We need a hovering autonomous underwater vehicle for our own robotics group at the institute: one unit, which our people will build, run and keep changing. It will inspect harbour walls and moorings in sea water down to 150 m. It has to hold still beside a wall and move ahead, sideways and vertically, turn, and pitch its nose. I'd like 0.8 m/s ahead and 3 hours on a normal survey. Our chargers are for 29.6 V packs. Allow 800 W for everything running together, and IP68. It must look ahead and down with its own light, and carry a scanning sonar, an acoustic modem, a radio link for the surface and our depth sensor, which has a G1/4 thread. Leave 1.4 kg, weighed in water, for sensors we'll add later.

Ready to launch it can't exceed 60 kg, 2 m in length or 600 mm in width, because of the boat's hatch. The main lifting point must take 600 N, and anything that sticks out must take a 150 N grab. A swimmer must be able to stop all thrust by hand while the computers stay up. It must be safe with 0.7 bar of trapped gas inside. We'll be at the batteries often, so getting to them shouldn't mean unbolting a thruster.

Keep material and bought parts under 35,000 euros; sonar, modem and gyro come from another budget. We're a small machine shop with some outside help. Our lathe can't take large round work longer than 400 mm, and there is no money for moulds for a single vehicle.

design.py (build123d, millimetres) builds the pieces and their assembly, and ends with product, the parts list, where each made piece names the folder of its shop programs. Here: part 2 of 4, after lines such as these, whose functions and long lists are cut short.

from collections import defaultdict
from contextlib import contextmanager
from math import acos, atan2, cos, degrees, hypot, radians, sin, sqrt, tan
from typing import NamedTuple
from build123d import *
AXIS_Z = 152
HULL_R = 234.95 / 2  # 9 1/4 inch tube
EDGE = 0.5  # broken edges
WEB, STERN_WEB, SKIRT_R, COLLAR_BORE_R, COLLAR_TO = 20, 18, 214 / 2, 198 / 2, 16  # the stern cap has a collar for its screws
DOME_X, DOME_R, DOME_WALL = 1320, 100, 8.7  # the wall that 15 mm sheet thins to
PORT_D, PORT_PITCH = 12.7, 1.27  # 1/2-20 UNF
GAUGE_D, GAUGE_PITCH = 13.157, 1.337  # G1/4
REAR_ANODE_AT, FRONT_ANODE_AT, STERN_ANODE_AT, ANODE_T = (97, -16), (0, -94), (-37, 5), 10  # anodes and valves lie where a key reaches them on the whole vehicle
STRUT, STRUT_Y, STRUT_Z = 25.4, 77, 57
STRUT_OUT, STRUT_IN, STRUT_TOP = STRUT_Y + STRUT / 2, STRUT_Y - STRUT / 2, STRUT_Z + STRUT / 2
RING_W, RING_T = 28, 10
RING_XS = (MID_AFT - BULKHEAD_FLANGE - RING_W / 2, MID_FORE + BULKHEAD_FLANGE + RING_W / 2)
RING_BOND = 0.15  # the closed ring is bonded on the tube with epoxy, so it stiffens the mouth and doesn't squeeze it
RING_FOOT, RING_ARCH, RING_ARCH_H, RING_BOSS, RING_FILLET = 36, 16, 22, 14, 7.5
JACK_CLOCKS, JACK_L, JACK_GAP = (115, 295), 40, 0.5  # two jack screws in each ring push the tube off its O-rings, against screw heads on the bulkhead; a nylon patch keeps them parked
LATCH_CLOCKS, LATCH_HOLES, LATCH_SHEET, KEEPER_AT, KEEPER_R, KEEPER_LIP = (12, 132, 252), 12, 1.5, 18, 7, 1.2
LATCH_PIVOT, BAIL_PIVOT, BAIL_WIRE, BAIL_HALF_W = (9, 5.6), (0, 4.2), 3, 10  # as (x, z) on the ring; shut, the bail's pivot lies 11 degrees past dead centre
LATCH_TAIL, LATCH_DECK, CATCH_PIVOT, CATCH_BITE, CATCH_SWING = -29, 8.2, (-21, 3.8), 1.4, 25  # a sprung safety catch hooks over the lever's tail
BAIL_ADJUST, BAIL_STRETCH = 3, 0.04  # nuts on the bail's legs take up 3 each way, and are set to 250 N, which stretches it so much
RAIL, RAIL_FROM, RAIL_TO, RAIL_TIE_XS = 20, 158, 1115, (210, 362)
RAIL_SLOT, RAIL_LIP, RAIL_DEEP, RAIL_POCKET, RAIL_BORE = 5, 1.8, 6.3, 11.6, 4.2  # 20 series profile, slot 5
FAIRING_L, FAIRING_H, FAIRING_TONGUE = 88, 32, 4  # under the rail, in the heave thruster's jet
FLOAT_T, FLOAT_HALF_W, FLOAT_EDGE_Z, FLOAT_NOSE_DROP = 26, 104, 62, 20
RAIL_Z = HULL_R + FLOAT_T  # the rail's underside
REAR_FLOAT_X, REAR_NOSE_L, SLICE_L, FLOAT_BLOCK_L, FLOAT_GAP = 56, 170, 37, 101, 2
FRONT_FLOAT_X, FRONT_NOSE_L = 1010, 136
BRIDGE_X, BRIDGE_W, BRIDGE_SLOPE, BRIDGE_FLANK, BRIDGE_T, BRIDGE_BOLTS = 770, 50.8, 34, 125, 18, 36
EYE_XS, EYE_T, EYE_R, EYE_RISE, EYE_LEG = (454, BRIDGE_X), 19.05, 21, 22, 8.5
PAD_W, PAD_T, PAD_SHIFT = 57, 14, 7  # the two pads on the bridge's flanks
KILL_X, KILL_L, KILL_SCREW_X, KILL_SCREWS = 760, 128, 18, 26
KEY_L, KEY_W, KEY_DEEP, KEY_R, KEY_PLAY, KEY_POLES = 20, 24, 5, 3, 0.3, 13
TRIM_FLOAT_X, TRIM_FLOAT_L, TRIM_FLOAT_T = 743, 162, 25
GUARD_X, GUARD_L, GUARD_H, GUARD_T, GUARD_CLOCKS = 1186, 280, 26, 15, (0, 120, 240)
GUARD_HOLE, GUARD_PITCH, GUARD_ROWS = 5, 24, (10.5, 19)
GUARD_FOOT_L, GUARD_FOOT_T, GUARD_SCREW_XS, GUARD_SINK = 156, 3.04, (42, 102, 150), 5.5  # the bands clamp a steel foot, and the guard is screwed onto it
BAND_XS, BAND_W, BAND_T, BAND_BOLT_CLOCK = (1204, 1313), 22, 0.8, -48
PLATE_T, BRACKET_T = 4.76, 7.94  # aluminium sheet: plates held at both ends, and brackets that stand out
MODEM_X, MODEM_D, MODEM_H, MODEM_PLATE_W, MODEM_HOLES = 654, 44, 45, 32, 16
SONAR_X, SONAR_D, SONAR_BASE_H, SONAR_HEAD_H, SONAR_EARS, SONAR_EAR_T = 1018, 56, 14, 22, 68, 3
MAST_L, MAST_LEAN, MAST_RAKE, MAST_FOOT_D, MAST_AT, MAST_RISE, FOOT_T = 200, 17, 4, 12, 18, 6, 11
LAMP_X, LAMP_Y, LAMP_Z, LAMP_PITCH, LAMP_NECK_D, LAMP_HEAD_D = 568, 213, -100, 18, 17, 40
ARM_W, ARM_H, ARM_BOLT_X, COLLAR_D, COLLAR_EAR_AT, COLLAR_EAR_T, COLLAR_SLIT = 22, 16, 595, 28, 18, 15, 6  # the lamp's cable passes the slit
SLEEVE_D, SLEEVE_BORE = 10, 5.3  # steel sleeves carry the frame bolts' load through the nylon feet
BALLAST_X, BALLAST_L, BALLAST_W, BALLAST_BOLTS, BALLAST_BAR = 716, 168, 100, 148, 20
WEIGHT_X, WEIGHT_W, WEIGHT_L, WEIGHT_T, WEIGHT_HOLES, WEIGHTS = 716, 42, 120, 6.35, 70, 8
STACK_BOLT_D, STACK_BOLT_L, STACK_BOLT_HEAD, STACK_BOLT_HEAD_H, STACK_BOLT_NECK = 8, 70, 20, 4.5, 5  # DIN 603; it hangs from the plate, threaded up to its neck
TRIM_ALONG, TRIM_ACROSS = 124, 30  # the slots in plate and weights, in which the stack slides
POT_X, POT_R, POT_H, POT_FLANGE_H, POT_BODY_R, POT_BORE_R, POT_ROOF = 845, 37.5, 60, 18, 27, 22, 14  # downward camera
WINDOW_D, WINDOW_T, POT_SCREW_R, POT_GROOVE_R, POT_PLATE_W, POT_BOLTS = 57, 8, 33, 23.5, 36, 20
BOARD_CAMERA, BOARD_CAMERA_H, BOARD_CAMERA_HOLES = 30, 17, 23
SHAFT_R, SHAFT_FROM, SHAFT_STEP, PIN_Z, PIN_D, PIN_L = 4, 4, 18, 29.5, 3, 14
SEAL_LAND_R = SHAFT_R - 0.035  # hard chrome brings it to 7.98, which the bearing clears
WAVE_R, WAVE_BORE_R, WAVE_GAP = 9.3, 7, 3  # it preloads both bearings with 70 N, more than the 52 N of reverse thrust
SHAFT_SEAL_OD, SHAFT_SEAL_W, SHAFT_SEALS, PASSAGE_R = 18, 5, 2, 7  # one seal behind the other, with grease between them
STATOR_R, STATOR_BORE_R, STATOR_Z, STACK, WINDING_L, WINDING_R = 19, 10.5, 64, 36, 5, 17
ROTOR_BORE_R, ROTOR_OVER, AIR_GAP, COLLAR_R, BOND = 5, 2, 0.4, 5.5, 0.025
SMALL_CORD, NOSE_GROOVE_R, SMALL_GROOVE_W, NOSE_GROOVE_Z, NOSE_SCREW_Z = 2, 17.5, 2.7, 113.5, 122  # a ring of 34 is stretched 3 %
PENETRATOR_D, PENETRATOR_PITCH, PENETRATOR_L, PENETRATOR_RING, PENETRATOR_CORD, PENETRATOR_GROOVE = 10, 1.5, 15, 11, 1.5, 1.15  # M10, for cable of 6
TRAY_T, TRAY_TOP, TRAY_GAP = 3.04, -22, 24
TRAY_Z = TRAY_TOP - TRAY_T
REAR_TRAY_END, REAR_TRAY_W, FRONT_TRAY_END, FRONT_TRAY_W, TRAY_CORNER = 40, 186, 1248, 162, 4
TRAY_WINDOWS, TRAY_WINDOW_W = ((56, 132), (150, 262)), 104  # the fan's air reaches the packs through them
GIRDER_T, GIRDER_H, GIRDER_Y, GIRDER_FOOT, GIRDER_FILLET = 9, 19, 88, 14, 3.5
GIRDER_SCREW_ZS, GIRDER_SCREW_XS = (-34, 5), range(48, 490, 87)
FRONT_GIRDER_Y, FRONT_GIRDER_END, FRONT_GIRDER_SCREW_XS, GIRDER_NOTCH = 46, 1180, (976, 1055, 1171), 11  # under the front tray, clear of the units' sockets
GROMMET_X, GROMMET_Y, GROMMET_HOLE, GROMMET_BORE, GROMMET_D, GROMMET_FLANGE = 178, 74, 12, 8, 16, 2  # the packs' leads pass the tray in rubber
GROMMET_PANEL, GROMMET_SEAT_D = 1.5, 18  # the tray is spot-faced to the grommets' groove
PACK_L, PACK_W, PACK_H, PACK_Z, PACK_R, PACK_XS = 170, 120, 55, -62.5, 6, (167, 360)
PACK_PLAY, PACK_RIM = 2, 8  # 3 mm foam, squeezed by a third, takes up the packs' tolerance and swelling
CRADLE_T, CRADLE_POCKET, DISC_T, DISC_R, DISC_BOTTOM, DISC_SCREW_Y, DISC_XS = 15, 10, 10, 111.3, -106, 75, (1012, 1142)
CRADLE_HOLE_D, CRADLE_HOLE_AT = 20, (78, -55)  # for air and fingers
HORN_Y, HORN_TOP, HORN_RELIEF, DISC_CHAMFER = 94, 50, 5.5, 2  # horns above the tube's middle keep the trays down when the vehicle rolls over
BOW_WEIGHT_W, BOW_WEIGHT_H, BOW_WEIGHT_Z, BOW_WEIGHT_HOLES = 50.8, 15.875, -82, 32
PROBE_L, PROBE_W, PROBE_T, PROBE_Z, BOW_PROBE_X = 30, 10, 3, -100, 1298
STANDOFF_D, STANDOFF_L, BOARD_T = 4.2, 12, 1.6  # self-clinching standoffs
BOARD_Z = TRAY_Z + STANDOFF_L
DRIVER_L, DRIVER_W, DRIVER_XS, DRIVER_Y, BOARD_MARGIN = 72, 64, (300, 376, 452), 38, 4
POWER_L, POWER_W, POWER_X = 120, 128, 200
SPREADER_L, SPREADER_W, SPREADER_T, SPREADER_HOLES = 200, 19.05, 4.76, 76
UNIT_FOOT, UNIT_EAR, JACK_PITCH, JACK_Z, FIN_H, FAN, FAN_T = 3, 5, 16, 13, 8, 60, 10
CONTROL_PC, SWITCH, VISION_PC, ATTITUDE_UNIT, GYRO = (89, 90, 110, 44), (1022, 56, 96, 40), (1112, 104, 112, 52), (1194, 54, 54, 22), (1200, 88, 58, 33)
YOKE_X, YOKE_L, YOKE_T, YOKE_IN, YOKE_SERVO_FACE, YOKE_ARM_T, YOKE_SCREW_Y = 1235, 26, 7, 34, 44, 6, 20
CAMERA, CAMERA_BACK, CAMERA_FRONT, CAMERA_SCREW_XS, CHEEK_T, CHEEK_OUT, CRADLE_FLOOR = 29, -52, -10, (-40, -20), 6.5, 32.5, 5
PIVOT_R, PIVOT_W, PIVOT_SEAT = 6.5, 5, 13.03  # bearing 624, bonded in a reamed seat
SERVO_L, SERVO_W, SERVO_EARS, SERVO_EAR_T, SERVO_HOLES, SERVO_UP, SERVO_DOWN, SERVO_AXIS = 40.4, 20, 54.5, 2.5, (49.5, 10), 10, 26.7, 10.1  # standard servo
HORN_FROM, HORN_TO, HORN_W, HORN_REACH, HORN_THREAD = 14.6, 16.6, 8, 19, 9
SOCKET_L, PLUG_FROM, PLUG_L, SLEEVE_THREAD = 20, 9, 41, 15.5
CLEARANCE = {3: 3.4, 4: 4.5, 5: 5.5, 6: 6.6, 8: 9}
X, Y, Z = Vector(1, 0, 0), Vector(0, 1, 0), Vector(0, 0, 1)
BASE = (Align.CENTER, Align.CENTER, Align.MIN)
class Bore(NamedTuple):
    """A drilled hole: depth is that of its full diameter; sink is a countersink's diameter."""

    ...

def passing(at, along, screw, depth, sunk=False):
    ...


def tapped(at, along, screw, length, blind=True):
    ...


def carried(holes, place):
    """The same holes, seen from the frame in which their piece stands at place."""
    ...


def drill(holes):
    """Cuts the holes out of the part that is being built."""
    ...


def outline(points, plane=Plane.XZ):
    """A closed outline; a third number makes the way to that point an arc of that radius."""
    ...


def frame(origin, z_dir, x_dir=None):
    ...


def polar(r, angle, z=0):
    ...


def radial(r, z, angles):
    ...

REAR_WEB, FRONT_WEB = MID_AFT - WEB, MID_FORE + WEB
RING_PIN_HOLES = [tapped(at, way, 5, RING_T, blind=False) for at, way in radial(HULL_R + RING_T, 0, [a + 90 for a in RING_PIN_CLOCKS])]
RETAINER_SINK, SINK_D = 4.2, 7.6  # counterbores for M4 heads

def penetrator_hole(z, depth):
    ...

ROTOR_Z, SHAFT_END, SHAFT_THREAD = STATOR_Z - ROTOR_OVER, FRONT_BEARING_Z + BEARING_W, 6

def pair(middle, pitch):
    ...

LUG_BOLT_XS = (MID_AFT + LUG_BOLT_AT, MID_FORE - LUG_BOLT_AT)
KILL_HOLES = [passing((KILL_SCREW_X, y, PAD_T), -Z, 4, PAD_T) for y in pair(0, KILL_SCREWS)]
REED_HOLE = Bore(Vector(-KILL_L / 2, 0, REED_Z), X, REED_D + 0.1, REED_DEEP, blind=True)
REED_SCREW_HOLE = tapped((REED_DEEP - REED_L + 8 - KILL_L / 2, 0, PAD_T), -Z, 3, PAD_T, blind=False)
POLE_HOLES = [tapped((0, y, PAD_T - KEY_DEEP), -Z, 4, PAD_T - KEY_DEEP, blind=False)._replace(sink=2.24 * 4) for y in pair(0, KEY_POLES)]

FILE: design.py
def make_kill_switch_block():
    l, w = KILL_L / 2, PAD_W / 2
    with BuildPart() as block:
        extrude(outline([(l, -w), (l, w), (24 - l, w), (-l, w - 16), (-l, 16 - w), (24 - l, -w)], Plane.XY), PAD_T, dir=Z)
        fillet(block.edges().filter_by(Axis.Z), 3)
        with BuildSketch(Plane.XY.offset(PAD_T)):
            RectangleRounded(KEY_L + 2 * KEY_PLAY, KEY_W + 2 * KEY_PLAY, KEY_R)
        extrude(amount=-KEY_DEEP, mode=Mode.SUBTRACT)
        drill(KILL_HOLES + POLE_HOLES + [REED_HOLE, REED_SCREW_HOLE])
        with Locations(*[h.at for h in KILL_HOLES]):
            Hole(SINK_D / 2, RETAINER_SINK)
    return block.part


def make_trim_float():
    with BuildPart() as pad:
        with BuildSketch():
            RectangleRounded(TRIM_FLOAT_L, PAD_W, 6)
        extrude(amount=TRIM_FLOAT_T)
    return pad.part


MODEM_PLATE_HOLES = [passing((x, y, BRACKET_T), -Z, 4, BRACKET_T) for y in (0, -STRUT_Y) for x in pair(0, MODEM_HOLES)]


def make_modem_plate():
    with BuildPart() as plate:
        with BuildSketch():
            with Locations((0, -STRUT_Y / 2)):
                SlotCenterToCenter(STRUT_Y, MODEM_PLATE_W, rotation=90)
        extrude(amount=BRACKET_T)
        drill(MODEM_PLATE_HOLES)
    return plate.part


MAST_WAY = Vector(-sin(radians(MAST_RAKE)), sin(radians(MAST_LEAN)), cos(radians(MAST_LEAN))).normalized()
MAST_ROOT = frame((MAST_AT, 0, MAST_RISE), MAST_WAY, X - MAST_WAY * MAST_WAY.X)
MAST_FOOT_HOLE = passing((0, 0, FOOT_T), -Z, 5, FOOT_T)


def sleeved(holes):
    return [h._replace(d=SLEEVE_D + 0.3) for h in holes]


def make_mast_foot():
    with BuildPart() as foot:
        extrude(outline([(-STRUT / 2, 0), (STRUT / 2 + 3, 0), (STRUT / 2 + 3, FOOT_T), (-STRUT / 2, FOOT_T)], Plane.YZ.offset(-9)), MAST_AT + 20, dir=X)
        extrude(outline([(STRUT / 2 + 0.2, 0), (STRUT / 2 + 0.2, -8), (STRUT / 2 + 3, -8), (STRUT / 2 + 3, 0)], Plane.YZ.offset(-6)), MAST_AT + 17, dir=X)  # the lip keeps it from turning
        with Locations(MAST_ROOT * Pos(0, 0, -2)):
            Cylinder(MAST_FOOT_D / 2 + 3, 20, align=BASE)
        with Locations(MAST_ROOT):
            Cylinder(MAST_FOOT_D / 2 + 0.2, 20, align=BASE, mode=Mode.SUBTRACT)
        drill(sleeved([MAST_FOOT_HOLE]))
    return foot.part


def lamp_place(side):
    """From the lamp arm's origin, under its strut."""
    return frame((0, side * (LAMP_Y - STRUT_Y), LAMP_Z + STRUT_TOP), (cos(radians(LAMP_PITCH)), 0, -sin(radians(LAMP_PITCH))), Y * side)


ARM_HOLES = [passing((x - LAMP_X, 0, -FOOT_T), Z, 5, FOOT_T) for x in (LUG_BOLT_XS[0], ARM_BOLT_X)]


def collar_holes(side):
    return carried([passing((COLLAR_EAR_AT, side * COLLAR_EAR_T / 2, z), -Y * side, 3, COLLAR_EAR_T) for z in pair(0, ARM_W / 2)], lamp_place(side))


def make_port_lamp_arm():
    eye, half, heel, tail = lamp_place(1), ARM_W / 2, LUG_BOLT_XS[0] - LAMP_X - 13, ARM_BOLT_X - LAMP_X + 13
    tip = eye.position
    with BuildPart() as arm:
        extrude(outline([(heel, -STRUT / 2), (tail, -STRUT / 2), (tail, STRUT / 2), (half, STRUT / 2 + 24), (-half, STRUT / 2 + 24), (heel, STRUT / 2)], Plane.XY), FOOT_T, dir=-Z)
        extrude(outline([(8, 0), (STRUT / 2 + 24, 0), (tip.Y, tip.Z + ARM_H / 2), (tip.Y, tip.Z - ARM_H / 2), (8, -ARM_H)], Plane.YZ.offset(-half)), ARM_W, dir=X)
        with Locations(eye):
            Cylinder(COLLAR_D / 2, ARM_W + 2)
            with Locations((COLLAR_EAR_AT - 3, 0, 0)):
                Box(16, COLLAR_EAR_T, ARM_W)
                Box(20, COLLAR_SLIT, 2 * ARM_W, mode=Mode.SUBTRACT)  # two screws draw it together
            Cylinder(LAMP_NECK_D / 2, 2 * ARM_W, mode=Mode.SUBTRACT)
        drill(sleeved(ARM_HOLES) + collar_holes(1))
    return arm.part


def make_starboard_lamp_arm():
    with BuildPart() as arm:
        add(mirror(make_port_lamp_arm(), Plane.XZ, mode=Mode.PRIVATE))
    return arm.part


BALLAST_HOLES = [passing((x, y, 0), Z, 5, PLATE_T) for x in pair(0, BALLAST_BOLTS) for y in (-STRUT_Y, STRUT_Y)]


def make_ballast_plate():
    """The weights slide along its slots to level the vehicle; the slots keep the bolts' square necks from turning."""
    with BuildPart() as plate:
        with BuildSketch() as shape:
            Rectangle(BALLAST_L, BALLAST_W)
            with GridLocations(BALLAST_BOLTS, 0, 2, 1):
                Rectangle(BALLAST_BAR, 2 * STRUT_OUT)
            Rectangle(BALLAST_BOLTS - BALLAST_BAR, 2 * WEIGHT_HOLES - BALLAST_W, mode=Mode.SUBTRACT)
            fillet([v for v in shape.vertices() if abs(v.X) < BALLAST_L / 2 - 1 or abs(v.Y) > BALLAST_W / 2 + 1], 5)
            with GridLocations(0, WEIGHT_HOLES, 1, 2):
                SlotCenterToCenter(TRIM_ALONG, CLEARANCE[8], mode=Mode.SUBTRACT)
        extrude(amount=PLATE_T)
        drill(BALLAST_HOLES)
    return plate.part


def make_trim_weight():
    """Its slots let the stack shift sideways against a list."""
    with BuildPart() as weight:
        with BuildSketch():
            RectangleRounded(WEIGHT_W, WEIGHT_L, 6)
            with GridLocations(0, WEIGHT_HOLES, 1, 2):
                SlotCenterToCenter(TRIM_ACROSS, CLEARANCE[8], rotation=90, mode=Mode.SUBTRACT)
        extrude(amount=WEIGHT_T)
    return weight.part


POT_OUTSIDE = [(POT_R - EDGE, 0), (POT_R, EDGE), (POT_R, POT_FLANGE_H), (POT_BODY_R, POT_FLANGE_H), (POT_BODY_R, POT_H - 2), (POT_BODY_R - 2, POT_H)]
POT_INSIDE = [(WINDOW_D / 2 + 0.6, 0), (WINDOW_D / 2 + 0.1, 0.5), (WINDOW_D / 2 + 0.1, WINDOW_T), (POT_BORE_R, WINDOW_T), (POT_BORE_R, POT_H - POT_ROOF), (0, POT_H - POT_ROOF)]
POT_GROOVE_DEEP = 1.5
POT_RIM_HOLES = [tapped(polar(POT_SCREW_R, a), Z, 4, 9) for a in range(0, 360, 60)]
POT_CAMERA_HOLES = [tapped((x, 0, POT_H - POT_ROOF), Z, 3, 9) for x in pair(0, BOARD_CAMERA_HOLES)]
POT_LEAD_HOLE = penetrator_hole(POT_H, POT_ROOF)


def make_camera_pot():
    with BuildPart() as pot:
        revolve(outline([*POT_OUTSIDE, (0, POT_H), *POT_INSIDE[::-1]]), Axis.Z)
        with BuildSketch(Plane.XY.offset(WINDOW_T)):
            Circle(POT_GROOVE_R + SMALL_GROOVE_W)
            Circle(POT_GROOVE_R, mode=Mode.SUBTRACT)
        extrude(amount=POT_GROOVE_DEEP, mode=Mode.SUBTRACT)
        drill(POT_RIM_HOLES + POT_CAMERA_HOLES + [POT_LEAD_HOLE])
    return pot.part


def make_camera_window():
    with BuildPart() as window:
        Cylinder(WINDOW_D / 2, WINDOW_T, align=BASE)
    return window.part


POT_PLATE_HOLES = [passing((x, y, 0), Z, 5, PLATE_T) for x in pair(0, POT_BOLTS) for y in (-STRUT_Y, STRUT_Y)]


def make_camera_plate():
    with BuildPart() as plate:
        with BuildSketch() as shape:
            Circle(POT_R + 3)
            Rectangle(POT_PLATE_W, 2 * STRUT_OUT)
            fillet([v for v in shape.vertices() if abs(v.Y) > 1], 5)
            Circle(POT_BORE_R, mode=Mode.SUBTRACT)
        extrude(amount=PLATE_T)
        drill(POT_PLATE_HOLES + [passing(h.at, Z, 4, PLATE_T) for h in POT_RIM_HOLES])
    return plate.part


# ---------------------------------------------------------------- rings, rail, floats and guards
RING_R, RING_BORE_R = HULL_R + RING_T, HULL_R + RING_BOND
RING_LATCH_HOLES = [tapped(at, way, 4, RING_T, blind=False) for z in pair(0, LATCH_HOLES) for at, way in radial(RING_R, z, [a + 90 for a in LATCH_CLOCKS])]
RING_JACK_HOLES = [tapped(polar((RING_R + RING_BORE_R) / 2, a + 90, RING_W / 2), -Z, 5, RING_W, blind=False) for a in JACK_CLOCKS]
RING_HOLES = [tapped((0, RAIL_Z, 0), -Y, 5, 11.5), *RING_LATCH_HOLES, *RING_PIN_HOLES, *RING_JACK_HOLES]


def make_clamp_ring():
    """Carries the latches that clamp its tube to the bulkhead; the vehicle stands on its foot."""
    with BuildPart() as ring:
        with BuildSketch() as shape:
            Circle(RING_R)
            Rectangle(RING_FOOT, AXIS_Z, align=(Align.CENTER, Align.MAX))
            Rectangle(RING_BOSS, RAIL_Z, align=(Align.CENTER, Align.MIN))
            fillet([v for v in shape.vertices() if abs(hypot(v.X, v.Y) - RING_R) < 0.01 and abs(v.Y) > 1], RING_FILLET)
            Circle(RING_BORE_R, mode=Mode.SUBTRACT)
            with Locations((0, -AXIS_Z)):
                SlotOverall(2 * RING_ARCH_H, RING_ARCH, rotation=90, mode=Mode.SUBTRACT)
        extrude(amount=RING_W / 2, both=True)
        chamfer([e for e in ring.edges().filter_by(GeomType.CIRCLE) if abs(e.radius - RING_BORE_R) < 0.01], EDGE)
        drill(RING_HOLES)
    return ring.part


def rail_section():
    """One face of the profile with its slot, turned to all four sides."""
    h, lip, floor = RAIL / 2, RAIL / 2 - RAIL_LIP, RAIL / 2 - RAIL_DEEP
    slot = [(RAIL_SLOT / 2, h), (RAIL_SLOT / 2, lip), (RAIL_POCKET / 2, lip), (RAIL_POCKET / 2, lip - 1.3), (RAIL_POCKET / 2 - (lip - 1.3 - floor), floor)]
    face = [(h - 1, h), *slot, *[(-y, z) for y, z in reversed(slot)], (1 - h, h)]
    return [point for turn in (lambda y, z: (y, z), lambda y, z: (-z, y), lambda y, z: (-y, -z), lambda y, z: (z, -y)) for point in (turn(*p) for p in face)]


RAIL_SCREW_HOLES = [passing((x - RAIL_FROM, 0, RAIL / 2), -Z, 5, RAIL) for x in (*RING_XS, *pair(BRIDGE_X, BRIDGE_BOLTS))]
RAIL_HOLES = (RAIL_SCREW_HOLES + [passing((x - RAIL_FROM, 0, RAIL / 2), -Z, 5, RAIL) for x in RAIL_TIE_XS]
              + [passing((x - RAIL_FROM, RAIL / 2, 0), -Y, 5, RAIL) for x in EYE_XS])


def make_top_rail():
    with BuildPart() as rail:
        extrude(outline(rail_section(), Plane.YZ), RAIL_TO - RAIL_FROM, dir=X)
        with BuildSketch(Plane.YZ):
            Circle(RAIL_BORE / 2)
        extrude(amount=RAIL_TO - RAIL_FROM, mode=Mode.SUBTRACT)
        drill(RAIL_HOLES)
    return rail.part


def make_rail_fairing():
    """Parts the heave thruster's jet round the rail; its tongue is bonded in the rail's lower slot."""
    half, tongue = RAIL / 2, RAIL_SLOT / 2 - 0.2
    flank_r = (FAIRING_H**2 + (half - 1) ** 2) / (2 * (half - 1))
    with BuildPart() as fairing:
        extrude(outline([(tongue, FAIRING_TONGUE), (tongue, 0), (half, 0), (1, -FAIRING_H, flank_r), (-1, -FAIRING_H), (-half, 0, flank_r), (-tongue, 0), (-tongue, FAIRING_TONGUE)],
                        Plane.YZ.offset(-FAIRING_L / 2)), FAIRING_L, dir=X)
    return fairing.part


EYE_HOLE = passing((-EYE_R, 0, 0), X, 5, 2 * EYE_R)  # the bolt's low head lies on the side that the top latch passes


def make_lifting_eye():
    inner = RAIL / 2 + 0.2
    with BuildPart() as eye:
        extrude(outline([(EYE_R, -EYE_LEG), (EYE_R, EYE_RISE), (-EYE_R, EYE_RISE, -EYE_R), (-EYE_R, -EYE_LEG), (-inner, -EYE_LEG), (-inner, EYE_RISE), (inner, EYE_RISE, inner), (inner, -EYE_LEG)],
                        Plane.XY.offset(-EYE_T / 2)), EYE_T, dir=Z)
        drill([EYE_HOLE])
    return eye.part


def nose_radius(length):
    """The arc along which a float's back falls to its nose."""
    return (length**2 + FLOAT_NOSE_DROP**2) / (2 * FLOAT_NOSE_DROP)


def float_plan(length, nose):
    w = FLOAT_HALF_W
    return [(length, -w), (length, w), (w, w), (w, -w, -w)] if nose else [(length, -w), (length, w), (0, w), (0, -w)]


def make_float(length, nose):
    """A crescent whose back is the hull's curve, lifted by FLOAT_T."""
    # Rigid closed-cell PVC foam of 200 kg/m3
    back = [(0, HULL_R - FLOAT_NOSE_DROP), (length, HULL_R, nose_radius(length))] if nose else [(0, HULL_R), (length, HULL_R)]
    with BuildPart() as pad:
        extrude(outline(float_plan(length, nose), Plane.XY.offset(FLOAT_EDGE_Z)), RAIL_Z, dir=Z)
        revolve(outline([(0, FLOAT_T), *[(p[0], FLOAT_T - p[1], *[-r for r in p[2:]]) for p in back], (length, FLOAT_T)]), Axis((0, 0, FLOAT_T), X), mode=Mode.INTERSECT)
        with BuildSketch(Plane.YZ):
            Circle(HULL_R)
        extrude(amount=length, mode=Mode.SUBTRACT)
    return pad.part


def make_rear_float_nose():
    return make_float(REAR_NOSE_L, True)


def make_front_float_nose():
    return make_float(FRONT_NOSE_L, True)


def make_float_slice():
    return make_float(SLICE_L, False)


def make_float_block():
    return make_float(FLOAT_BLOCK_L, False)


GUARD_HOLES = [Bore(Vector(x, y, GUARD_T), -Z, GUARD_HOLE, GUARD_T) for row, y in enumerate(GUARD_ROWS) for x in range(42 - row * GUARD_PITCH // 2, GUARD_L - 30, GUARD_PITCH)
               if x not in GUARD_SCREW_XS]
GUARD_SCREW_HOLES = [passing((x, GUARD_H, GUARD_T / 2), -Y, 4, GUARD_H - GUARD_FOOT_T) for x in GUARD_SCREW_XS]
GUARD_FOOT_HOLES = [tapped((x, 0, GUARD_FOOT_T), -Z, 4, GUARD_FOOT_T, blind=False) for x in GUARD_SCREW_XS]


def make_guard():
    low, relief = GUARD_FOOT_T, 6
    with BuildPart() as guard:
        with BuildSketch() as shape:
            add(outline([(0, low), (GUARD_L, low), (GUARD_L, GUARD_H - 3), (GUARD_L - 40, GUARD_H), (0, GUARD_H)], Plane.XY))
            fillet(shape.vertices().group_by(Axis.X)[-1], 8)
            fillet(shape.vertices().group_by(Axis.X)[0].sort_by(Axis.Y)[-1], 10)
            with Locations(*[(x - GUARD_X, low + BAND_T + 0.2 - relief) for x in BAND_XS]):
                SlotCenterToCenter(BAND_W + 2, 2 * relief, mode=Mode.SUBTRACT)  # it bridges the bands
        extrude(amount=GUARD_T, dir=Z)
        drill(GUARD_HOLES + GUARD_SCREW_HOLES)
        with Locations(*[frame(h.at, Y) for h in GUARD_SCREW_HOLES]):
            Hole(SINK_D / 2, GUARD_SINK)
    return guard.part


def make_guard_foot():
    with BuildPart() as foot:
        Box(GUARD_FOOT_L, GUARD_T, GUARD_FOOT_T, align=(Align.MIN, Align.CENTER, Align.MIN))
        drill(GUARD_FOOT_HOLES)
    return foot.part


# ---------------------------------------------------------------- trays, cradles and the camera's mount
REAR_TRAY = Pos(REAR_TRAY_END, 0, TRAY_Z)
FRONT_TRAY = Pos(FRONT_WEB + TRAY_GAP, 0, TRAY_Z)
REAR_TRAY_L, FRONT_TRAY_L = REAR_WEB - TRAY_GAP - REAR_TRAY_END, FRONT_TRAY_END - FRONT_WEB - TRAY_GAP
GIRDER_L, FRONT_GIRDER_L = REAR_WEB - REAR_TRAY_END, FRONT_GIRDER_END - FRONT_WEB
GROMMETS = [Pos(GROMMET_X, y, TRAY_Z + GROMMET_PANEL) for y in (-GROMMET_Y, GROMMET_Y)]
GROMMET_HOLES = [Bore(Vector(GROMMET_X, y, TRAY_TOP), -Z, GROMMET_HOLE, TRAY_T) for y in (-GROMMET_Y, GROMMET_Y)]
CRADLES = [(x + s * (PACK_L / 2 + PACK_PLAY - CRADLE_POCKET + CRADLE_T), s) for x in PACK_XS for s in (-1, 1)]  # x of the outer face, and the end of the pack
DRIVERS = [Pos(x, y, BOARD_Z) for y in (-DRIVER_Y, DRIVER_Y) for x in DRIVER_XS]
POWER_BOARD = Pos(POWER_X, 0, BOARD_Z)
SPREADERS = [Pos(DRIVER_XS[1], y, TRAY_TOP) for y in (-DRIVER_Y, DRIVER_Y)]
SPREADER_SCREW_HOLES = [passing((x, 0, SPREADER_T), -Z, 3, SPREADER_T, sunk=True) for x in pair(0, SPREADER_HOLES)]


def board_holes(length, width):
    return [Bore(Vector(x, y, BOARD_T), -Z, 3.2, BOARD_T) for x in pair(0, length - 2 * BOARD_MARGIN) for y in pair(0, width - 2 * BOARD_MARGIN)]


DRIVER_HOLES = board_holes(DRIVER_L, DRIVER_W)
POWER_HOLES = board_holes(POWER_L, POWER_W) + [Bore(Vector(0, y, BOARD_T), -Z, 3.2, BOARD_T) for y in pair(0, POWER_W - 2 * BOARD_MARGIN)]
BOARD_SCREW_HOLES = [h for place in DRIVERS for h in carried(DRIVER_HOLES, place)] + carried(POWER_HOLES, POWER_BOARD)


def unit_holes(unit):
    _, length, width, _ = unit
    return [passing((x, y, UNIT_FOOT), -Z, 3, UNIT_FOOT) for x in pair(0, length - 16) for y in pair(0, width + 2 * UNIT_EAR)]


def on_tray(unit):
    return Pos(unit[0], 0, TRAY_TOP)


GYRO_PLACE = Pos(GYRO[0], 0, TRAY_TOP - STANDOFF_L) * Rot(0, 180, 0)  # it hangs on standoffs, clear of the screws above it
GYRO_HOLES = carried(unit_holes(GYRO), GYRO_PLACE)
YOKE = Pos(DOME_X, 0, 0)
YOKE_HOLES = [passing((YOKE_X - DOME_X, y, TRAY_TOP + YOKE_T), -Z, 3, YOKE_T) for y in (-YOKE_SCREW_Y, YOKE_SCREW_Y)]


def disc_screw_holes(xs):
    return [passing((x, y, TRAY_TOP), -Z, 4, TRAY_T) for x in xs for y in (-DISC_SCREW_Y, DISC_SCREW_Y)]


def threaded(holes, screw):
    return [tapped((h.at.X, h.at.Y, TRAY_TOP), -Z, screw, TRAY_T, blind=False) for h in holes]


def clinched(holes):
    return [Bore(Vector(h.at.X, h.at.Y, TRAY_TOP), -Z, STANDOFF_D, TRAY_T) for h in holes]


CRADLE_SCREW_HOLES = disc_screw_holes([x - s * CRADLE_T / 2 for x, s in CRADLES])
GIRDERS = [frame((REAR_WEB, y + GIRDER_T / 2, 0), -Y, X) for y in (-GIRDER_Y, GIRDER_Y)]
FRONT_GIRDERS = [frame((FRONT_WEB, y + GIRDER_T / 2, TRAY_TOP + TRAY_Z), -Y, -X) for y in (-FRONT_GIRDER_Y, FRONT_GIRDER_Y)]  # the other way up
GIRDER_TRAY_HOLES = [tapped((x - REAR_WEB, TRAY_TOP, GIRDER_T / 2), Y, 4, 10.2) for x in GIRDER_SCREW_XS]
FRONT_GIRDER_TRAY_HOLES = [tapped((FRONT_WEB - x, TRAY_TOP, GIRDER_T / 2), Y, 4, 10.2) for x in FRONT_GIRDER_SCREW_XS]
GIRDER_FOOT_HOLES = [passing((-GIRDER_FOOT, z, GIRDER_T / 2), X, 5, GIRDER_FOOT) for z in GIRDER_SCREW_ZS]
REAR_TRAY_CUT = carried(CRADLE_SCREW_HOLES + [passing(h.at, -Z, 4, TRAY_T) for place in GIRDERS for h in carried(GIRDER_TRAY_HOLES, place)]
                        + GROMMET_HOLES, REAR_TRAY.inverse())
REAR_TRAY_DRILLED = carried(clinched(BOARD_SCREW_HOLES)
                            + threaded(carried(unit_holes(CONTROL_PC), on_tray(CONTROL_PC)) + [h for p in SPREADERS for h in carried(SPREADER_SCREW_HOLES, p)], 3), REAR_TRAY.inverse())
FRONT_TRAY_CUT = carried(disc_screw_holes(DISC_XS) + [passing(h.at, Z, 4, TRAY_T) for place in FRONT_GIRDERS for h in carried(FRONT_GIRDER_TRAY_HOLES, place)], FRONT_TRAY.inverse())
FRONT_TRAY_DRILLED = carried(threaded([h for u in (SWITCH, VISION_PC, ATTITUDE_UNIT) for h in carried(unit_holes(u), on_tray(u))] + carried(YOKE_HOLES, YOKE), 3)
                             + clinched(GYRO_HOLES), FRONT_TRAY.inverse())


def tray_shape(length, width, holes, windows=()):
    with BuildSketch() as shape:
        RectangleRounded(length, width, TRAY_CORNER, align=(Align.MIN, Align.CENTER))
        for start, end in windows:
            with Locations(((start + end) / 2, 0)):
                RectangleRounded(end - start, TRAY_WINDOW_W, 10, mode=Mode.SUBTRACT)
        for h in holes:
            with Locations((h.at.X, h.at.Y)):
                Circle(h.d / 2, mode=Mode.SUBTRACT)
    return shape.sketch


def rear_tray_shape():
    return tray_shape(REAR_TRAY_L, REAR_TRAY_W, REAR_TRAY_CUT, [[x - REAR_TRAY_END for x in window] for window in TRAY_WINDOWS])


def front_tray_shape():
    return tray_shape(FRONT_TRAY_L, FRONT_TRAY_W, FRONT_TRAY_CUT)


def make_rear_tray():
    with BuildPart() as tray:
        extrude(rear_tray_shape(), TRAY_T)
        drill(REAR_TRAY_DRILLED)
        with Locations(*[h.at for h in carried(GROMMET_HOLES, REAR_TRAY.inverse())]):
            Hole(GROMMET_SEAT_D / 2, TRAY_T - GROMMET_PANEL)
    return tray.part


def make_front_tray():
    with BuildPart() as tray:
        extrude(front_tray_shape(), TRAY_T)
        drill(FRONT_TRAY_DRILLED)
    return tray.part


def make_girder(length, holes):
    top, (low, high) = TRAY_TOP + GIRDER_H, GIRDER_SCREW_ZS
    with BuildPart() as girder:
        with BuildSketch() as shape:
            add(outline([(0, low - 7), (0, high + 7), (-GIRDER_FOOT, high + 7), (-GIRDER_FOOT, top), (-length, top), (-length, TRAY_TOP), (-GIRDER_FOOT, TRAY_TOP),
                         (-GIRDER_FOOT, low - 7)], Plane.XY))
            fillet([v for v in shape.vertices() if -length < v.X < 0 and TRAY_TOP - 1 < v.Y < top + 1], GIRDER_FILLET)
        extrude(amount=GIRDER_T, dir=Z)
        drill(holes + GIRDER_FOOT_HOLES)
    return girder.part


def make_tray_girder():
    """Two carry the rear tray from the bulkhead: with the tube off, its 7 kg sink their ends by 1.4 mm at 19 MPa."""
    return make_girder(GIRDER_L, GIRDER_TRAY_HOLES)


def make_front_girder():
    """Two carry the front tray: with the tube off its camera sinks by 0.4 mm, and the whole hull, resting on its discs, stresses them to 37 MPa."""
    return make_girder(FRONT_GIRDER_L, FRONT_GIRDER_TRAY_HOLES)


def disc_holes(thickness):
    return [tapped((y, TRAY_Z, thickness / 2), -Y, 4, 10.5) for y in (-DISC_SCREW_Y, DISC_SCREW_Y)]

def disc_shape(notched=False):
    """The part of the bore under the tray, with a gap at the bottom for bilge water, and a horn that rises on each side of the tray; the front girders lie in the notches."""
    with BuildSketch() as shape:
        Circle(DISC_R)
        with Locations((0, (HORN_TOP + DISC_BOTTOM) / 2)):
            Rectangle(2 * DISC_R + 2, HORN_TOP - DISC_BOTTOM, mode=Mode.INTERSECT)
        with Locations((0, TRAY_Z)):
            Rectangle(2 * HORN_Y, DISC_R, align=(Align.CENTER, Align.MIN), mode=Mode.SUBTRACT)
            with GridLocations(2 * (HORN_Y - HORN_RELIEF), 0, 2, 1):
                Circle(HORN_RELIEF, mode=Mode.SUBTRACT)
            if notched:
                with GridLocations(2 * FRONT_GIRDER_Y, 0, 2, 1):
                    SlotCenterToCenter(2 * GIRDER_H, GIRDER_NOTCH, rotation=90, mode=Mode.SUBTRACT)
    return shape.sketch


def disc_rim(thickness):
    """Chamfered on both faces, so that the tube slides over it."""
    inner = DISC_R - DISC_CHAMFER
    return outline([(0, 0), (inner, 0), (DISC_R, DISC_CHAMFER), (DISC_R, thickness - DISC_CHAMFER), (inner, thickness), (0, thickness)])


def probe_hole(thickness):
    return tapped((0, PROBE_Z, thickness), -Z, 3, thickness, blind=False)


DISC_WEIGHT_HOLES = [passing((y, BOW_WEIGHT_Z, 0), Z, 6, DISC_T) for y in pair(0, BOW_WEIGHT_HOLES)]
BOW_WEIGHT_L = DISC_XS[1] - DISC_XS[0] - DISC_T
BOW_WEIGHT_END_HOLES = [tapped((side * BOW_WEIGHT_L / 2, y, 0), -X * side, 6, 12) for side in (-1, 1) for y in pair(0, BOW_WEIGHT_HOLES)]


def pack_outline(grow, z):
    with BuildSketch(Plane.XY.offset(z)) as shape:
        with Locations((0, PACK_Z)):
            RectangleRounded(PACK_W + 2 * grow, PACK_H + 2 * grow, PACK_R + max(grow, 0))
    return shape.sketch


CRADLE_HOLES = [Bore(Vector(side * CRADLE_HOLE_AT[0], CRADLE_HOLE_AT[1], CRADLE_T), -Z, CRADLE_HOLE_D, CRADLE_T) for side in (-1, 1)]


def make_battery_cradle():
    with BuildPart() as cradle:
        extrude(disc_shape(), CRADLE_T)
        revolve(disc_rim(CRADLE_T), Axis.Z, mode=Mode.INTERSECT)
        extrude(pack_outline(PACK_PLAY, CRADLE_T), -CRADLE_POCKET, mode=Mode.SUBTRACT)
        extrude(pack_outline(-PACK_RIM, 0), CRADLE_T, mode=Mode.SUBTRACT)
        drill(disc_holes(CRADLE_T) + CRADLE_HOLES + [probe_hole(CRADLE_T)])
    return cradle.part


def make_support_disc():
    with BuildPart() as disc:
        extrude(disc_shape(notched=True), DISC_T)
        revolve(disc_rim(DISC_T), Axis.Z, mode=Mode.INTERSECT)
        drill(disc_holes(DISC_T) + DISC_WEIGHT_HOLES + [probe_hole(DISC_T)])
    return disc.part


def make_bow_weight():
    with BuildPart() as weight:
        Box(BOW_WEIGHT_L, BOW_WEIGHT_W, BOW_WEIGHT_H)
        drill(BOW_WEIGHT_END_HOLES)
    return weight.part


def make_heat_spreader():
    with BuildPart() as spreader:
        Box(SPREADER_L, SPREADER_W, SPREADER_T, align=BASE)
        drill(SPREADER_SCREW_HOLES)
    return spreader.part


def make_board(length, width, holes):
    with BuildPart() as board:
        Box(length, width, BOARD_T, align=BASE)
        drill(holes)
    return board.part


def make_driver_board():
    return make_board(DRIVER_L, DRIVER_W, DRIVER_HOLES)


def make_power_board():
    return make_board(POWER_L, POWER_W, POWER_HOLES)


SERVO = frame((0, YOKE_SERVO_FACE + SERVO_EAR_T, 0), -Y, X)  # from the tilt axis
SERVO_MIDDLE = SERVO_AXIS - SERVO_L / 2
SERVO_EAR_HOLES = [Bore(Vector(x, y, 0), Z, 4.4, SERVO_EAR_T) for x in pair(SERVO_MIDDLE, SERVO_HOLES[0]) for y in pair(0, SERVO_HOLES[1])]
INSERT_L = 5


def make_camera_yoke():
    back, front, top = YOKE_X - YOKE_L / 2 - DOME_X, YOKE_X + YOKE_L / 2 - DOME_X, 16
    with BuildPart() as yoke:
        with Locations((YOKE_X - DOME_X, (YOKE_SERVO_FACE - YOKE_IN - YOKE_ARM_T) / 2, TRAY_TOP)):
            Box(YOKE_L, YOKE_SERVO_FACE + YOKE_IN + YOKE_ARM_T, YOKE_T, align=BASE)
        for y, tip in ((YOKE_SERVO_FACE, 21), (-YOKE_IN, 12)):
            side = [(back, TRAY_TOP), (front, TRAY_TOP), (front + 20, -top), (tip - 4, -top), (tip, 4 - top), (tip, top - 4), (tip - 4, top), (front + 20, top), (back, TRAY_TOP + YOKE_T)]
            extrude(outline(side, Plane.XZ.offset(-y)), YOKE_ARM_T, dir=-Y)
        with Locations((SERVO_MIDDLE, YOKE_SERVO_FACE, 0)):
            Box(SERVO_L + 0.5, 3 * YOKE_ARM_T, SERVO_W + 0.5, mode=Mode.SUBTRACT)
        drill(YOKE_HOLES + [Bore(h.at - Y * SERVO_EAR_T, -Y, 4, YOKE_ARM_T) for h in carried(SERVO_EAR_HOLES, SERVO)])
        with Locations(frame((0, -YOKE_IN, 0), -Y, X)):
            Cylinder(PIVOT_SEAT / 2, PIVOT_W, align=BASE, mode=Mode.SUBTRACT)
            Cylinder(PIVOT_R - 1.5, YOKE_ARM_T, align=BASE, mode=Mode.SUBTRACT)
    return yoke.part


CRADLE_BOTTOM = -CAMERA / 2 - CRADLE_FLOOR
CAMERA_HOLES = [passing((x, 0, CRADLE_BOTTOM), Z, 3, CRADLE_FLOOR) for x in CAMERA_SCREW_XS]
HORN_SCREW_HOLE = passing((0, CHEEK_OUT - CHEEK_T, 0), Y, 3, CHEEK_T)  # the servo's centre screw clamps cheek and horn to its shaft


def make_camera_cradle():
    back, front = CAMERA_SCREW_XS[0] - 6, CAMERA_SCREW_XS[1] + 8
    with BuildPart() as cradle:
        with Locations(((back + front) / 2, 0, CRADLE_BOTTOM)):
            Box(front - back, 2 * CHEEK_OUT, CRADLE_FLOOR, align=BASE)
        for y in (CHEEK_OUT, CHEEK_T - CHEEK_OUT):
            extrude(outline([(back, CRADLE_BOTTOM), (front, CRADLE_BOTTOM), (0, -9), (0, 9, -9), (-26, 9), (back, -CAMERA / 2)], Plane.XZ.offset(-y)), CHEEK_T, dir=-Y)
        with BuildSketch(Plane.XZ.offset(-CHEEK_OUT)):
            with Locations((HORN_W / 4 - HORN_REACH / 2, 0)):
                SlotOverall(HORN_REACH + HORN_W / 2 + 0.2, HORN_W + 0.2)
        extrude(amount=CHEEK_OUT - (SERVO.position.Y - HORN_TO), mode=Mode.SUBTRACT)  # the servo's horn lies in this pocket
        with Locations(frame((0, -CHEEK_OUT, 0), -Y, X)):
            Cylinder(3.4, YOKE_IN - CHEEK_OUT, align=BASE)  # bears on the inner ring
        drill(CAMERA_HOLES + [HORN_SCREW_HOLE, passing((0, -YOKE_IN, 0), Y, 4, YOKE_IN - CHEEK_OUT + CHEEK_T)])
    return cradle.part


# ---------------------------------------------------------------- standard parts
CAP_HEAD = {3: (5.5, 2.5), 4: (7, 3), 5: (8.5, 4), 6: (10, 5), 8: (13, 6)}  # ISO 4762: head, key
BUTTON_HEAD = {3: (5.7, 1.65, 2), 4: (7.6, 2.2, 2.5), 5: (9.5, 2.75, 3)}  # ISO 7380: head, height, key
LOCK_NUT = {3: (5.5, 2.4, 4), 4: (7, 3.2, 5), 5: (8, 4.7, 6.2), 6: (10, 5.2, 7), 8: (13, 6.8, 9.2)}  # ISO 10511: flats, hexagon, height


def make_screw(d, length, head, key, top):
    with BuildPart() as screw:
        revolve(outline([(0, -length), (0.38 * d, -length), (d / 2, 0.12 * d - length), *head, (0, top)]), Axis.Z)
        with BuildSketch(Plane.XY.offset(top)):
            RegularPolygon(key / 2, 6, major_radius=False)
        extrude(amount=-0.38 * d, mode=Mode.SUBTRACT)
    return screw.part


def make_cap_screw(d, length):
    head, key = CAP_HEAD[d]
    return make_screw(d, length, [(d / 2, 0), (head / 2, 0), (head / 2, 0.9 * d), (head / 2 - 0.1 * d, d)], key, d)


def make_button_screw(d, length):
    head, height, key = BUTTON_HEAD[d]
    return make_screw(d, length, [(d / 2, 0), (head / 2, 0), (head / 2, 0.15 * height), (0.42 * d, height, -0.6 * head)], key, height)


def make_countersunk_screw(d, length):
    return make_screw(d, length, [(d / 2, -0.62 * d), (1.12 * d, 0)], BUTTON_HEAD[d][2], 0)


def make_set_screw(d, length):
    return make_screw(d, length, [(d / 2, 0)], d / 2, 0)


def hexagon(flats, z, height):
    with BuildSketch(Plane.XY.offset(z)) as sketch:
        RegularPolygon(flats / 2, 6, major_radius=False)
    extrude(sketch.sketch, height)


def make_lock_nut(d):
    flats, high, height = LOCK_NUT[d]
    with BuildPart() as nut:
        revolve(outline([(0, 0), (0.47 * flats, 0), (0.47 * flats, high), (0.4 * flats, height), (0, height)]), Axis.Z)
        hexagon(flats, 0, high)
        Hole(d / 2)
    return nut.part


def make_carriage_bolt():
    d, head, high = STACK_BOLT_D, STACK_BOLT_HEAD / 2, STACK_BOLT_HEAD_H
    crown = (head**2 + (high - 1) ** 2) / (2 * (high - 1))
    with BuildPart() as bolt:
        revolve(outline([(0, -STACK_BOLT_L), (0.38 * d, -STACK_BOLT_L), (d / 2, 0.12 * d - STACK_BOLT_L), (d / 2, 0), (head, 0), (head, 1), (0, high, -crown)]), Axis.Z)
        with BuildSketch():
            RectangleRounded(d + 0.2, d + 0.2, 0.5)
        extrude(amount=-STACK_BOLT_NECK)
    return bolt.part


def make_grommet():
    with BuildPart() as grommet:
        with Locations((0, 0, GROMMET_FLANGE / 2), (0, 0, -GROMMET_PANEL - GROMMET_FLANGE / 2)):
            Cylinder(GROMMET_D / 2, GROMMET_FLANGE)
        fillet(grommet.edges().filter_by(GeomType.CIRCLE), 0.4 * GROMMET_FLANGE)
        with Locations((0, 0, -GROMMET_PANEL)):
            Cylinder(GROMMET_HOLE / 2, GROMMET_PANEL, align=BASE)
        Hole(GROMMET_BORE / 2)
    return grommet.part


def make_sleeve(bore, outside, length, start=0):
    """Washers, bearing rings, inserts and standoffs."""
    with BuildPart() as sleeve:
        with BuildSketch(Plane.XY.offset(start)):
            Circle(outside / 2)
            Circle(bore / 2, mode=Mode.SUBTRACT)
        extrude(amount=length)
    return sleeve.part


def make_turned(points):
    """A round bought part from its half section, which starts and ends on the axis or at the wall of a bore."""
    with BuildPart() as part:
        revolve(outline(points), Axis.Z)
    return part.part


def make_o_ring(bore, cord):
    with BuildPart() as ring:
        Torus((bore + cord) / 2, cord / 2)
    return ring.part


def make_cross_pin():
    r = PIN_D / 2
    return make_turned([(0, 0), (r - 0.3, 0), (r, 0.3), (r, PIN_L - 0.3), (r - 0.3, PIN_L), (0, PIN_L)])


def make_wave_washer():
    # Four turns of 0.3 strip with 3.5 waves each, 1.9 higher when free, 1060 MPa as fitted
    return make_sleeve(2 * WAVE_BORE_R, 2 * WAVE_R, WAVE_GAP)


def make_shaft_seal():
    """Drawn as it sits; its rubber-coated case is made 0.2 over the seat."""
    r, h, w = SEAL_LAND_R, SHAFT_SEAL_OD / 2 - SEAL_LAND_R, SHAFT_SEAL_W
    ring = [(0.93, 0), (1, 0.1), (1, 0.9), (0.93, 1), (0.76, 1), (0.72, 0.95), (0.72, 0.28)]
    lip = [(0.3, 0.28), (0.25, 0.42), (0.3, 0.56), (0.3, 0.76), (0.36, 0.8), (0.36, 0.88), (0.3, 0.95), (0.23, 0.95), (0, 0.72), (0.205, 0.28), (0.22, 0)]
    with BuildPart() as seal:
        revolve(outline([(r + a * h, b * w) for a, b in ring] + [(r + a * w, b * w) for a, b in lip]), Axis.Z)
    return seal.part


def make_slot_nut():
    with BuildPart() as nut:
        extrude(outline([(-4, 0), (-4, -2.4), (-2.7, -3.7), (2.7, -3.7), (4, -2.4), (4, 0), (2.4, 0), (2.4, 0.8), (-2.4, 0.8), (-2.4, 0)], Plane.YZ.offset(-4)), 11.5, dir=X)
        Hole(2)
    return nut.part


# ---------------------------------------------------------------- bought units
def make_stator():
    inner = STATOR_BORE_R + 1
    low, high = STATOR_Z - WINDING_L, STATOR_Z + STACK + WINDING_L
    with BuildPart() as stator:
        revolve(outline([(STATOR_BORE_R, STATOR_Z), (inner, STATOR_Z), (inner, low), (WINDING_R - 1.5, low), (WINDING_R, low + 1.5), (WINDING_R, STATOR_Z), (STATOR_R, STATOR_Z),
                         (STATOR_R, STATOR_Z + STACK), (WINDING_R, STATOR_Z + STACK), (WINDING_R, high - 1.5), (WINDING_R - 1.5, high), (inner, high), (inner, STATOR_Z + STACK),
                         (STATOR_BORE_R, STATOR_Z + STACK)]), Axis.Z)
        with Locations((0, 0, STATOR_Z)):
            with PolarLocations(STATOR_BORE_R, 9):
                Box(1.6, 1.2, STACK, align=BASE, mode=Mode.SUBTRACT)  # slot mouths
        with Locations((0, 0, high)):
            with PolarLocations(inner + 2, 3, 30, 120):
                Box(3, 4, 1.5, align=BASE)  # Hall sensors
    return stator.part


def make_rotor():
    with BuildPart() as rotor:
        add(make_sleeve(2 * ROTOR_BORE_R, 2 * (STATOR_BORE_R - AIR_GAP), STACK + 2 * ROTOR_OVER, ROTOR_Z))
        with Locations((0, 0, ROTOR_Z)):
            with PolarLocations(STATOR_BORE_R - AIR_GAP, 8):
                Box(4, 0.5, STACK + 2 * ROTOR_OVER, align=BASE, mode=Mode.SUBTRACT)  # between the magnets
    return rotor.part


def make_fitting(thread, length, flats, high, body):
    """Threaded into a port from z = 0 down; a hexagon with its face seal; then the half section of its body."""
    with BuildPart() as fitting:
        revolve(outline([(0, -length), (thread / 2 - 0.6, -length), (thread / 2, 0.6 - length), (thread / 2, 0), (thread / 2, high), *body]), Axis.Z)
        hexagon(flats, 0, high)
    return fitting.part


def make_penetrator():
    """The cable's sheath is potted in the cup; only its cores pass the stud."""
    with BuildPart() as penetrator:
        add(make_fitting(PENETRATOR_D, 12, 17, 6, [(6.5, 6), (6.5, PENETRATOR_L - 1), (5.5, PENETRATOR_L), (0, PENETRATOR_L)]))
        with BuildSketch():
            Circle(PENETRATOR_RING / 2 + 2)
            Circle(PENETRATOR_RING / 2, mode=Mode.SUBTRACT)
        extrude(amount=PENETRATOR_GROOVE, mode=Mode.SUBTRACT)
        with Locations((0, 0, PENETRATOR_L)):
            CounterBoreHole(2.5, 4.5, PENETRATOR_L - 4)
    return penetrator.part


def make_socket(coaxial=False):
    with BuildPart() as socket:
        add(make_fitting(PORT_D, WEB, 19, 7, [(SLEEVE_THREAD / 2, 7), (SLEEVE_THREAD / 2, SOCKET_L), (0, SOCKET_L)]))
        with Locations((0, 0, SOCKET_L)):
            if coaxial:
                CounterBoreHole(0.65, 3, 5, 8)
            else:
                with PolarLocations(4.6, 8, 0, 320):
                    Hole(0.9, 8)  # eight contacts; the gap between them keys the plug
    return socket.part


def make_plug():
    depth = SOCKET_L - PLUG_FROM
    with BuildPart() as plug:
        revolve(outline([(SLEEVE_THREAD / 2, 0), (10, 0), (11, 1), (11, 22), (8, 24), (7.5, 32), (5.5, PLUG_L), (0, PLUG_L), (0, depth), (SLEEVE_THREAD / 2, depth)]), Axis.Z)
        with Locations((0, 0, 4)):
            with PolarLocations(11.6, 8):
                Cylinder(1.5, 15, align=BASE, mode=Mode.SUBTRACT)  # flutes of the locking sleeve
    return plug.part


def make_vacuum_port():
    return make_fitting(PORT_D, WEB - 2, 17, 7, [(7, 7), (7, 10), (8.5, 10), (8.5, 17), (7.5, 18), (0, 18)])


def make_relief_valve():
    return make_fitting(PORT_D, WEB - 2, 17, 7, [(8, 7), (8, 18), (5, 21), (0, 21)])


def make_pressure_sensor():
    return make_fitting(GAUGE_D, WEB, 19, 8, [(9, 8), (9, 22), (7, 24), (2, 24), (2, 20), (0, 20)])


def make_keeper():
    high = RING_T + BAIL_PIVOT[1] + BAIL_WIRE / 2 + 0.2
    lip = KEEPER_R + KEEPER_LIP
    return make_fitting(8, 9, 17, 4, [(KEEPER_R, 4), (KEEPER_R, high), (lip, high), (lip, high + 1.2), (lip - 1, high + 2), (4.5, high + 2), (4.5, 6), (0, 6)])


def make_anode():
    return make_turned([(3.3, 0), (15, 0), (13, ANODE_T), (3.3, ANODE_T)])


LATCH_EAR_Y, LEVER_Y, LATCH_RIVET, BAIL_PIN, CATCH_Y, CATCH_PIN = 5.2, 6.5, 3, 4, 3, 2
CATCH_EDGE = CATCH_PIVOT[0] + 0.8  # of the window in the lever's tail
BAIL_END = RING_W / 2 + KEEPER_AT + KEEPER_R + BAIL_WIRE / 2 - BAIL_STRETCH


def across(at):
    return Location((at[0], 0, at[1]), (90, 0, 0))


def make_latch():
    """The latch's base, on which the shut lever lies, with the pins for lever and catch: x runs toward the keeper."""
    start, end, waist = CATCH_PIVOT[0] - 3, RING_W / 2 - 1, BAIL_PIVOT[0] + 1
    with BuildPart() as base:
        plan = [(start, LEVER_Y), (waist, LEVER_Y), (waist, LATCH_EAR_Y), (end, LATCH_EAR_Y)]
        extrude(outline(plan + [(x, -y) for x, y in reversed(plan)], Plane.XY), LATCH_SHEET, dir=Z)
        for (x, z), r, half in ((LATCH_PIVOT, 3.75, LATCH_EAR_Y), (CATCH_PIVOT, 2, CATCH_Y + 1.1)):
            for y in (half, 1 - half):
                extrude(outline([(x + r, 1), (x + r, z), (x - r, z, -r), (x - r, 1)], Plane.XZ.offset(-y)), 1, dir=-Y)
        with Locations(across(LATCH_PIVOT)):
            Cylinder(LATCH_RIVET / 2, 2 * LEVER_Y)
            Cylinder(LATCH_RIVET, 2 * LATCH_EAR_Y - 2, mode=Mode.SUBTRACT)  # one rivet a side leaves the screws free
        with Locations(across(CATCH_PIVOT)):
            Cylinder(CATCH_PIN / 2, 2 * CATCH_Y + 1)
        drill([passing((x, 0, LATCH_SHEET), -Z, 4, LATCH_SHEET) for x in pair(0, LATCH_HOLES)])
    return base.part


def make_latch_lever():
    (x, z), knee, wall = LATCH_PIVOT, -12, LEVER_Y - LATCH_EAR_Y - 0.1
    side = [(x, z - 3.5), (x, z + 3.5, -3.5), (knee, LATCH_DECK), (LATCH_TAIL, LATCH_DECK), (LATCH_TAIL, LATCH_DECK - 2.5), (knee, LATCH_SHEET), (BAIL_PIVOT[0], LATCH_SHEET)]
    with BuildPart() as lever:
        for y in (LEVER_Y, wall - LEVER_Y):
            extrude(outline(side, Plane.XZ.offset(-y)), wall, dir=-Y)
        with BuildSketch(Plane.XY.offset(LATCH_DECK)):
            with Locations(((knee + LATCH_TAIL) / 2, 0)):
                Rectangle(knee - LATCH_TAIL, 2 * LEVER_Y)
            with Locations((CATCH_EDGE, 0)):
                Rectangle(6.5, 2 * CATCH_Y + 0.4, align=(Align.MIN, Align.CENTER), mode=Mode.SUBTRACT)  # the catch rises through this window
        extrude(amount=-wall)
        for at, pin in ((LATCH_PIVOT, LATCH_RIVET), (BAIL_PIVOT, BAIL_PIN)):
            with Locations(across(at)):
                Cylinder(pin / 2 + 0.04, 4 * LEVER_Y, mode=Mode.SUBTRACT)
    return lever.part


def make_latch_catch():
    """Its spring turns it over the lever's tail, which pushes it aside by the slope as it shuts; a thumb frees it."""
    (x, z), back, hook = CATCH_PIVOT, CATCH_EDGE + 0.05, LATCH_DECK + 0.05
    side = [(x, z + 2), (x, z - 2, 2), (x + 3, z), (x + 3, hook + 4), (x + 1.6, hook + 4), (back - CATCH_BITE, hook + 0.7), (back - CATCH_BITE, hook), (back, hook), (back, z + 2)]
    with BuildPart() as catch:
        extrude(outline(side, Plane.XZ.offset(-CATCH_Y)), 2 * CATCH_Y, dir=-Y)
        with Locations(across(CATCH_PIVOT)):
            Cylinder(CATCH_PIN / 2 + 0.04, 4 * CATCH_Y, mode=Mode.SUBTRACT)
    return catch.part


def make_latch_bail():
    """A U-bolt: each threaded leg is held by two nuts in one end of a swivel bar, which turns in the lever."""
    (x, z), half, swivel = BAIL_PIVOT, BAIL_HALF_W, 5
    flats, nut, _ = LOCK_NUT[BAIL_WIRE]
    start = x - swivel / 2 - nut - BAIL_ADJUST - 1
    with BuildPart() as bail:
        with BuildLine(Plane.XY.offset(z)):
            Line((start, -half), (BAIL_END - half, -half))
            RadiusArc((BAIL_END - half, -half), (BAIL_END - half, half), -half)
            Line((BAIL_END - half, half), (start, half))
        with BuildSketch(Plane((start, -half, z), z_dir=X)):
            Circle(BAIL_WIRE / 2)
        sweep()
        for side in (-1, 1):
            with Locations((x, side * half, z)):
                Box(swivel, 2 * (half - LEVER_Y - 0.1), swivel)
            with BuildSketch(Plane.YZ.offset(x + swivel / 2), Plane.YZ.offset(x - swivel / 2 - nut)):
                with Locations((side * half, z)):
                    RegularPolygon(flats / 2, 6, major_radius=False)
            extrude(amount=nut)
        with Locations(across(BAIL_PIVOT)):
            Cylinder(BAIL_PIN / 2 - 0.02, 2 * LEVER_Y + 1)
    return bail.part


def band_shape(grow):
    """The hull's circle, lifted over the foot of each guard."""
    r, high, half = HULL_R + grow, HULL_R + GUARD_FOOT_T + grow, GUARD_T / 2 + 0.1
    spread = degrees(atan2(half, high) + acos(r / hypot(half, high)))
    points = []
    for a in GUARD_CLOCKS:
        out, side = polar(1, a + 90), polar(1, a + 180)
        start, *rest = [polar(r, a + 90 - spread), out * high - side * half, out * high + side * half, polar(r, a + 90 + spread)]
        points += [(start.X, start.Y, -r), *[(p.X, p.Y) for p in rest]]
    return outline([points[0][:2], *points[1:], points[0]], Plane.XY.offset(-BAND_W / 2))


def make_band():
    with BuildPart() as band:
        extrude(band_shape(BAND_T), BAND_W, dir=Z)
        with Locations(frame(polar(HULL_R + 6, BAND_BOLT_CLOCK + 90), polar(1, BAND_BOLT_CLOCK + 180), polar(1, BAND_BOLT_CLOCK + 90))):
            Cylinder(3, 72)  # T-bolt
            with Locations((0, 0, -30)):
                Cylinder(5.5, 7)
            with Locations(*[Location((-0.8, y, z), (90, 0, 0)) for y in (-7, 7) for z in (-18, 18)]):
                Cylinder(6.5, 8)  # the band's loops
            with Locations(*[Location((-0.8, 0, z), (90, 0, 0)) for z in (-18, 18)]):
                Cylinder(5, BAND_W + 4)  # trunnions
        extrude(band_shape(0), 2 * BAND_W, dir=Z, both=True, mode=Mode.SUBTRACT)
    return band.part


def make_sonar_base():
    with BuildPart() as base:
        with BuildSketch():
            SlotCenterToCenter(SONAR_EARS, 14)
        extrude(amount=SONAR_EAR_T)
        Cylinder(SONAR_D / 2, SONAR_BASE_H, align=BASE)
        Cylinder(8, SONAR_BASE_H + 8, align=BASE)  # the head's spindle
        with Locations(frame((0, 0, SONAR_BASE_H / 2), polar(1, 215))):
            Cylinder(5, SONAR_D / 2 + 10, align=BASE)  # cable boss
        drill([passing((x, 0, SONAR_EAR_T), -Z, 4, SONAR_EAR_T) for x in pair(0, SONAR_EARS)])
    return base.part


def make_sonar_head():
    r, low, top = SONAR_D / 2 - 1, SONAR_BASE_H + 0.3, SONAR_BASE_H + SONAR_HEAD_H
    with BuildPart() as head:
        revolve(outline([(0, SONAR_BASE_H + 8), (8.05, SONAR_BASE_H + 8), (8.05, low), (r, low), (r, top - 8), (r - 8, top, -8), (0, top)]), Axis.Z)
        with Locations((r + 2, 0, low + 2)):
            Box(10, SONAR_D, SONAR_HEAD_H, align=BASE, mode=Mode.SUBTRACT)  # the transducer's face
    return head.part


def make_modem():
    r = MODEM_D / 2
    with BuildPart() as modem:
        revolve(outline([(0, 0), (r, 0), (r, 24), (r - 2, 26), (r - 2, MODEM_H - 10), (r - 12, MODEM_H, -10), (0, MODEM_H)]), Axis.Z)
        with Locations(frame((0, 0, 12), X)):
            Cylinder(5, r + 8, align=BASE)  # cable boss
        with Locations(*[(x, 0, 0) for x in pair(0, MODEM_HOLES)]):
            Hole(2, 10)
    return modem.part


def make_antenna():
    r = MAST_FOOT_D / 2
    return make_turned([(0, 0), (r, 0), (r, 40), (3.8, 52), (3, MAST_L - 3), (0, MAST_L, -3.01)])


LAMP_TAIL = -56


def make_lamp():
    neck, head = LAMP_NECK_D / 2, LAMP_HEAD_D / 2
    return make_turned([(0, LAMP_TAIL), (5, LAMP_TAIL), (7, LAMP_TAIL + 12), (neck, LAMP_TAIL + 12), (neck, 14), (head - 1, 30), (head - 1, 52), (head, 52), (head, 64), (head - 2, 66),
                        (head - 5, 66), (head - 5, 63), (0, 63)])


def make_kill_magnet():
    with BuildPart() as magnet:
        with BuildSketch():
            RectangleRounded(KEY_L, KEY_W, KEY_R)
        extrude(amount=KEY_DEEP + 3)
        with Locations((0, 0, KEY_DEEP + 3)):
            Box(3, 12, 8, align=BASE)
        with Locations(Location((0, 0, KEY_DEEP + 7), (0, 90, 0))):
            Cylinder(2, 4, mode=Mode.SUBTRACT)  # for the lanyard
    return magnet.part
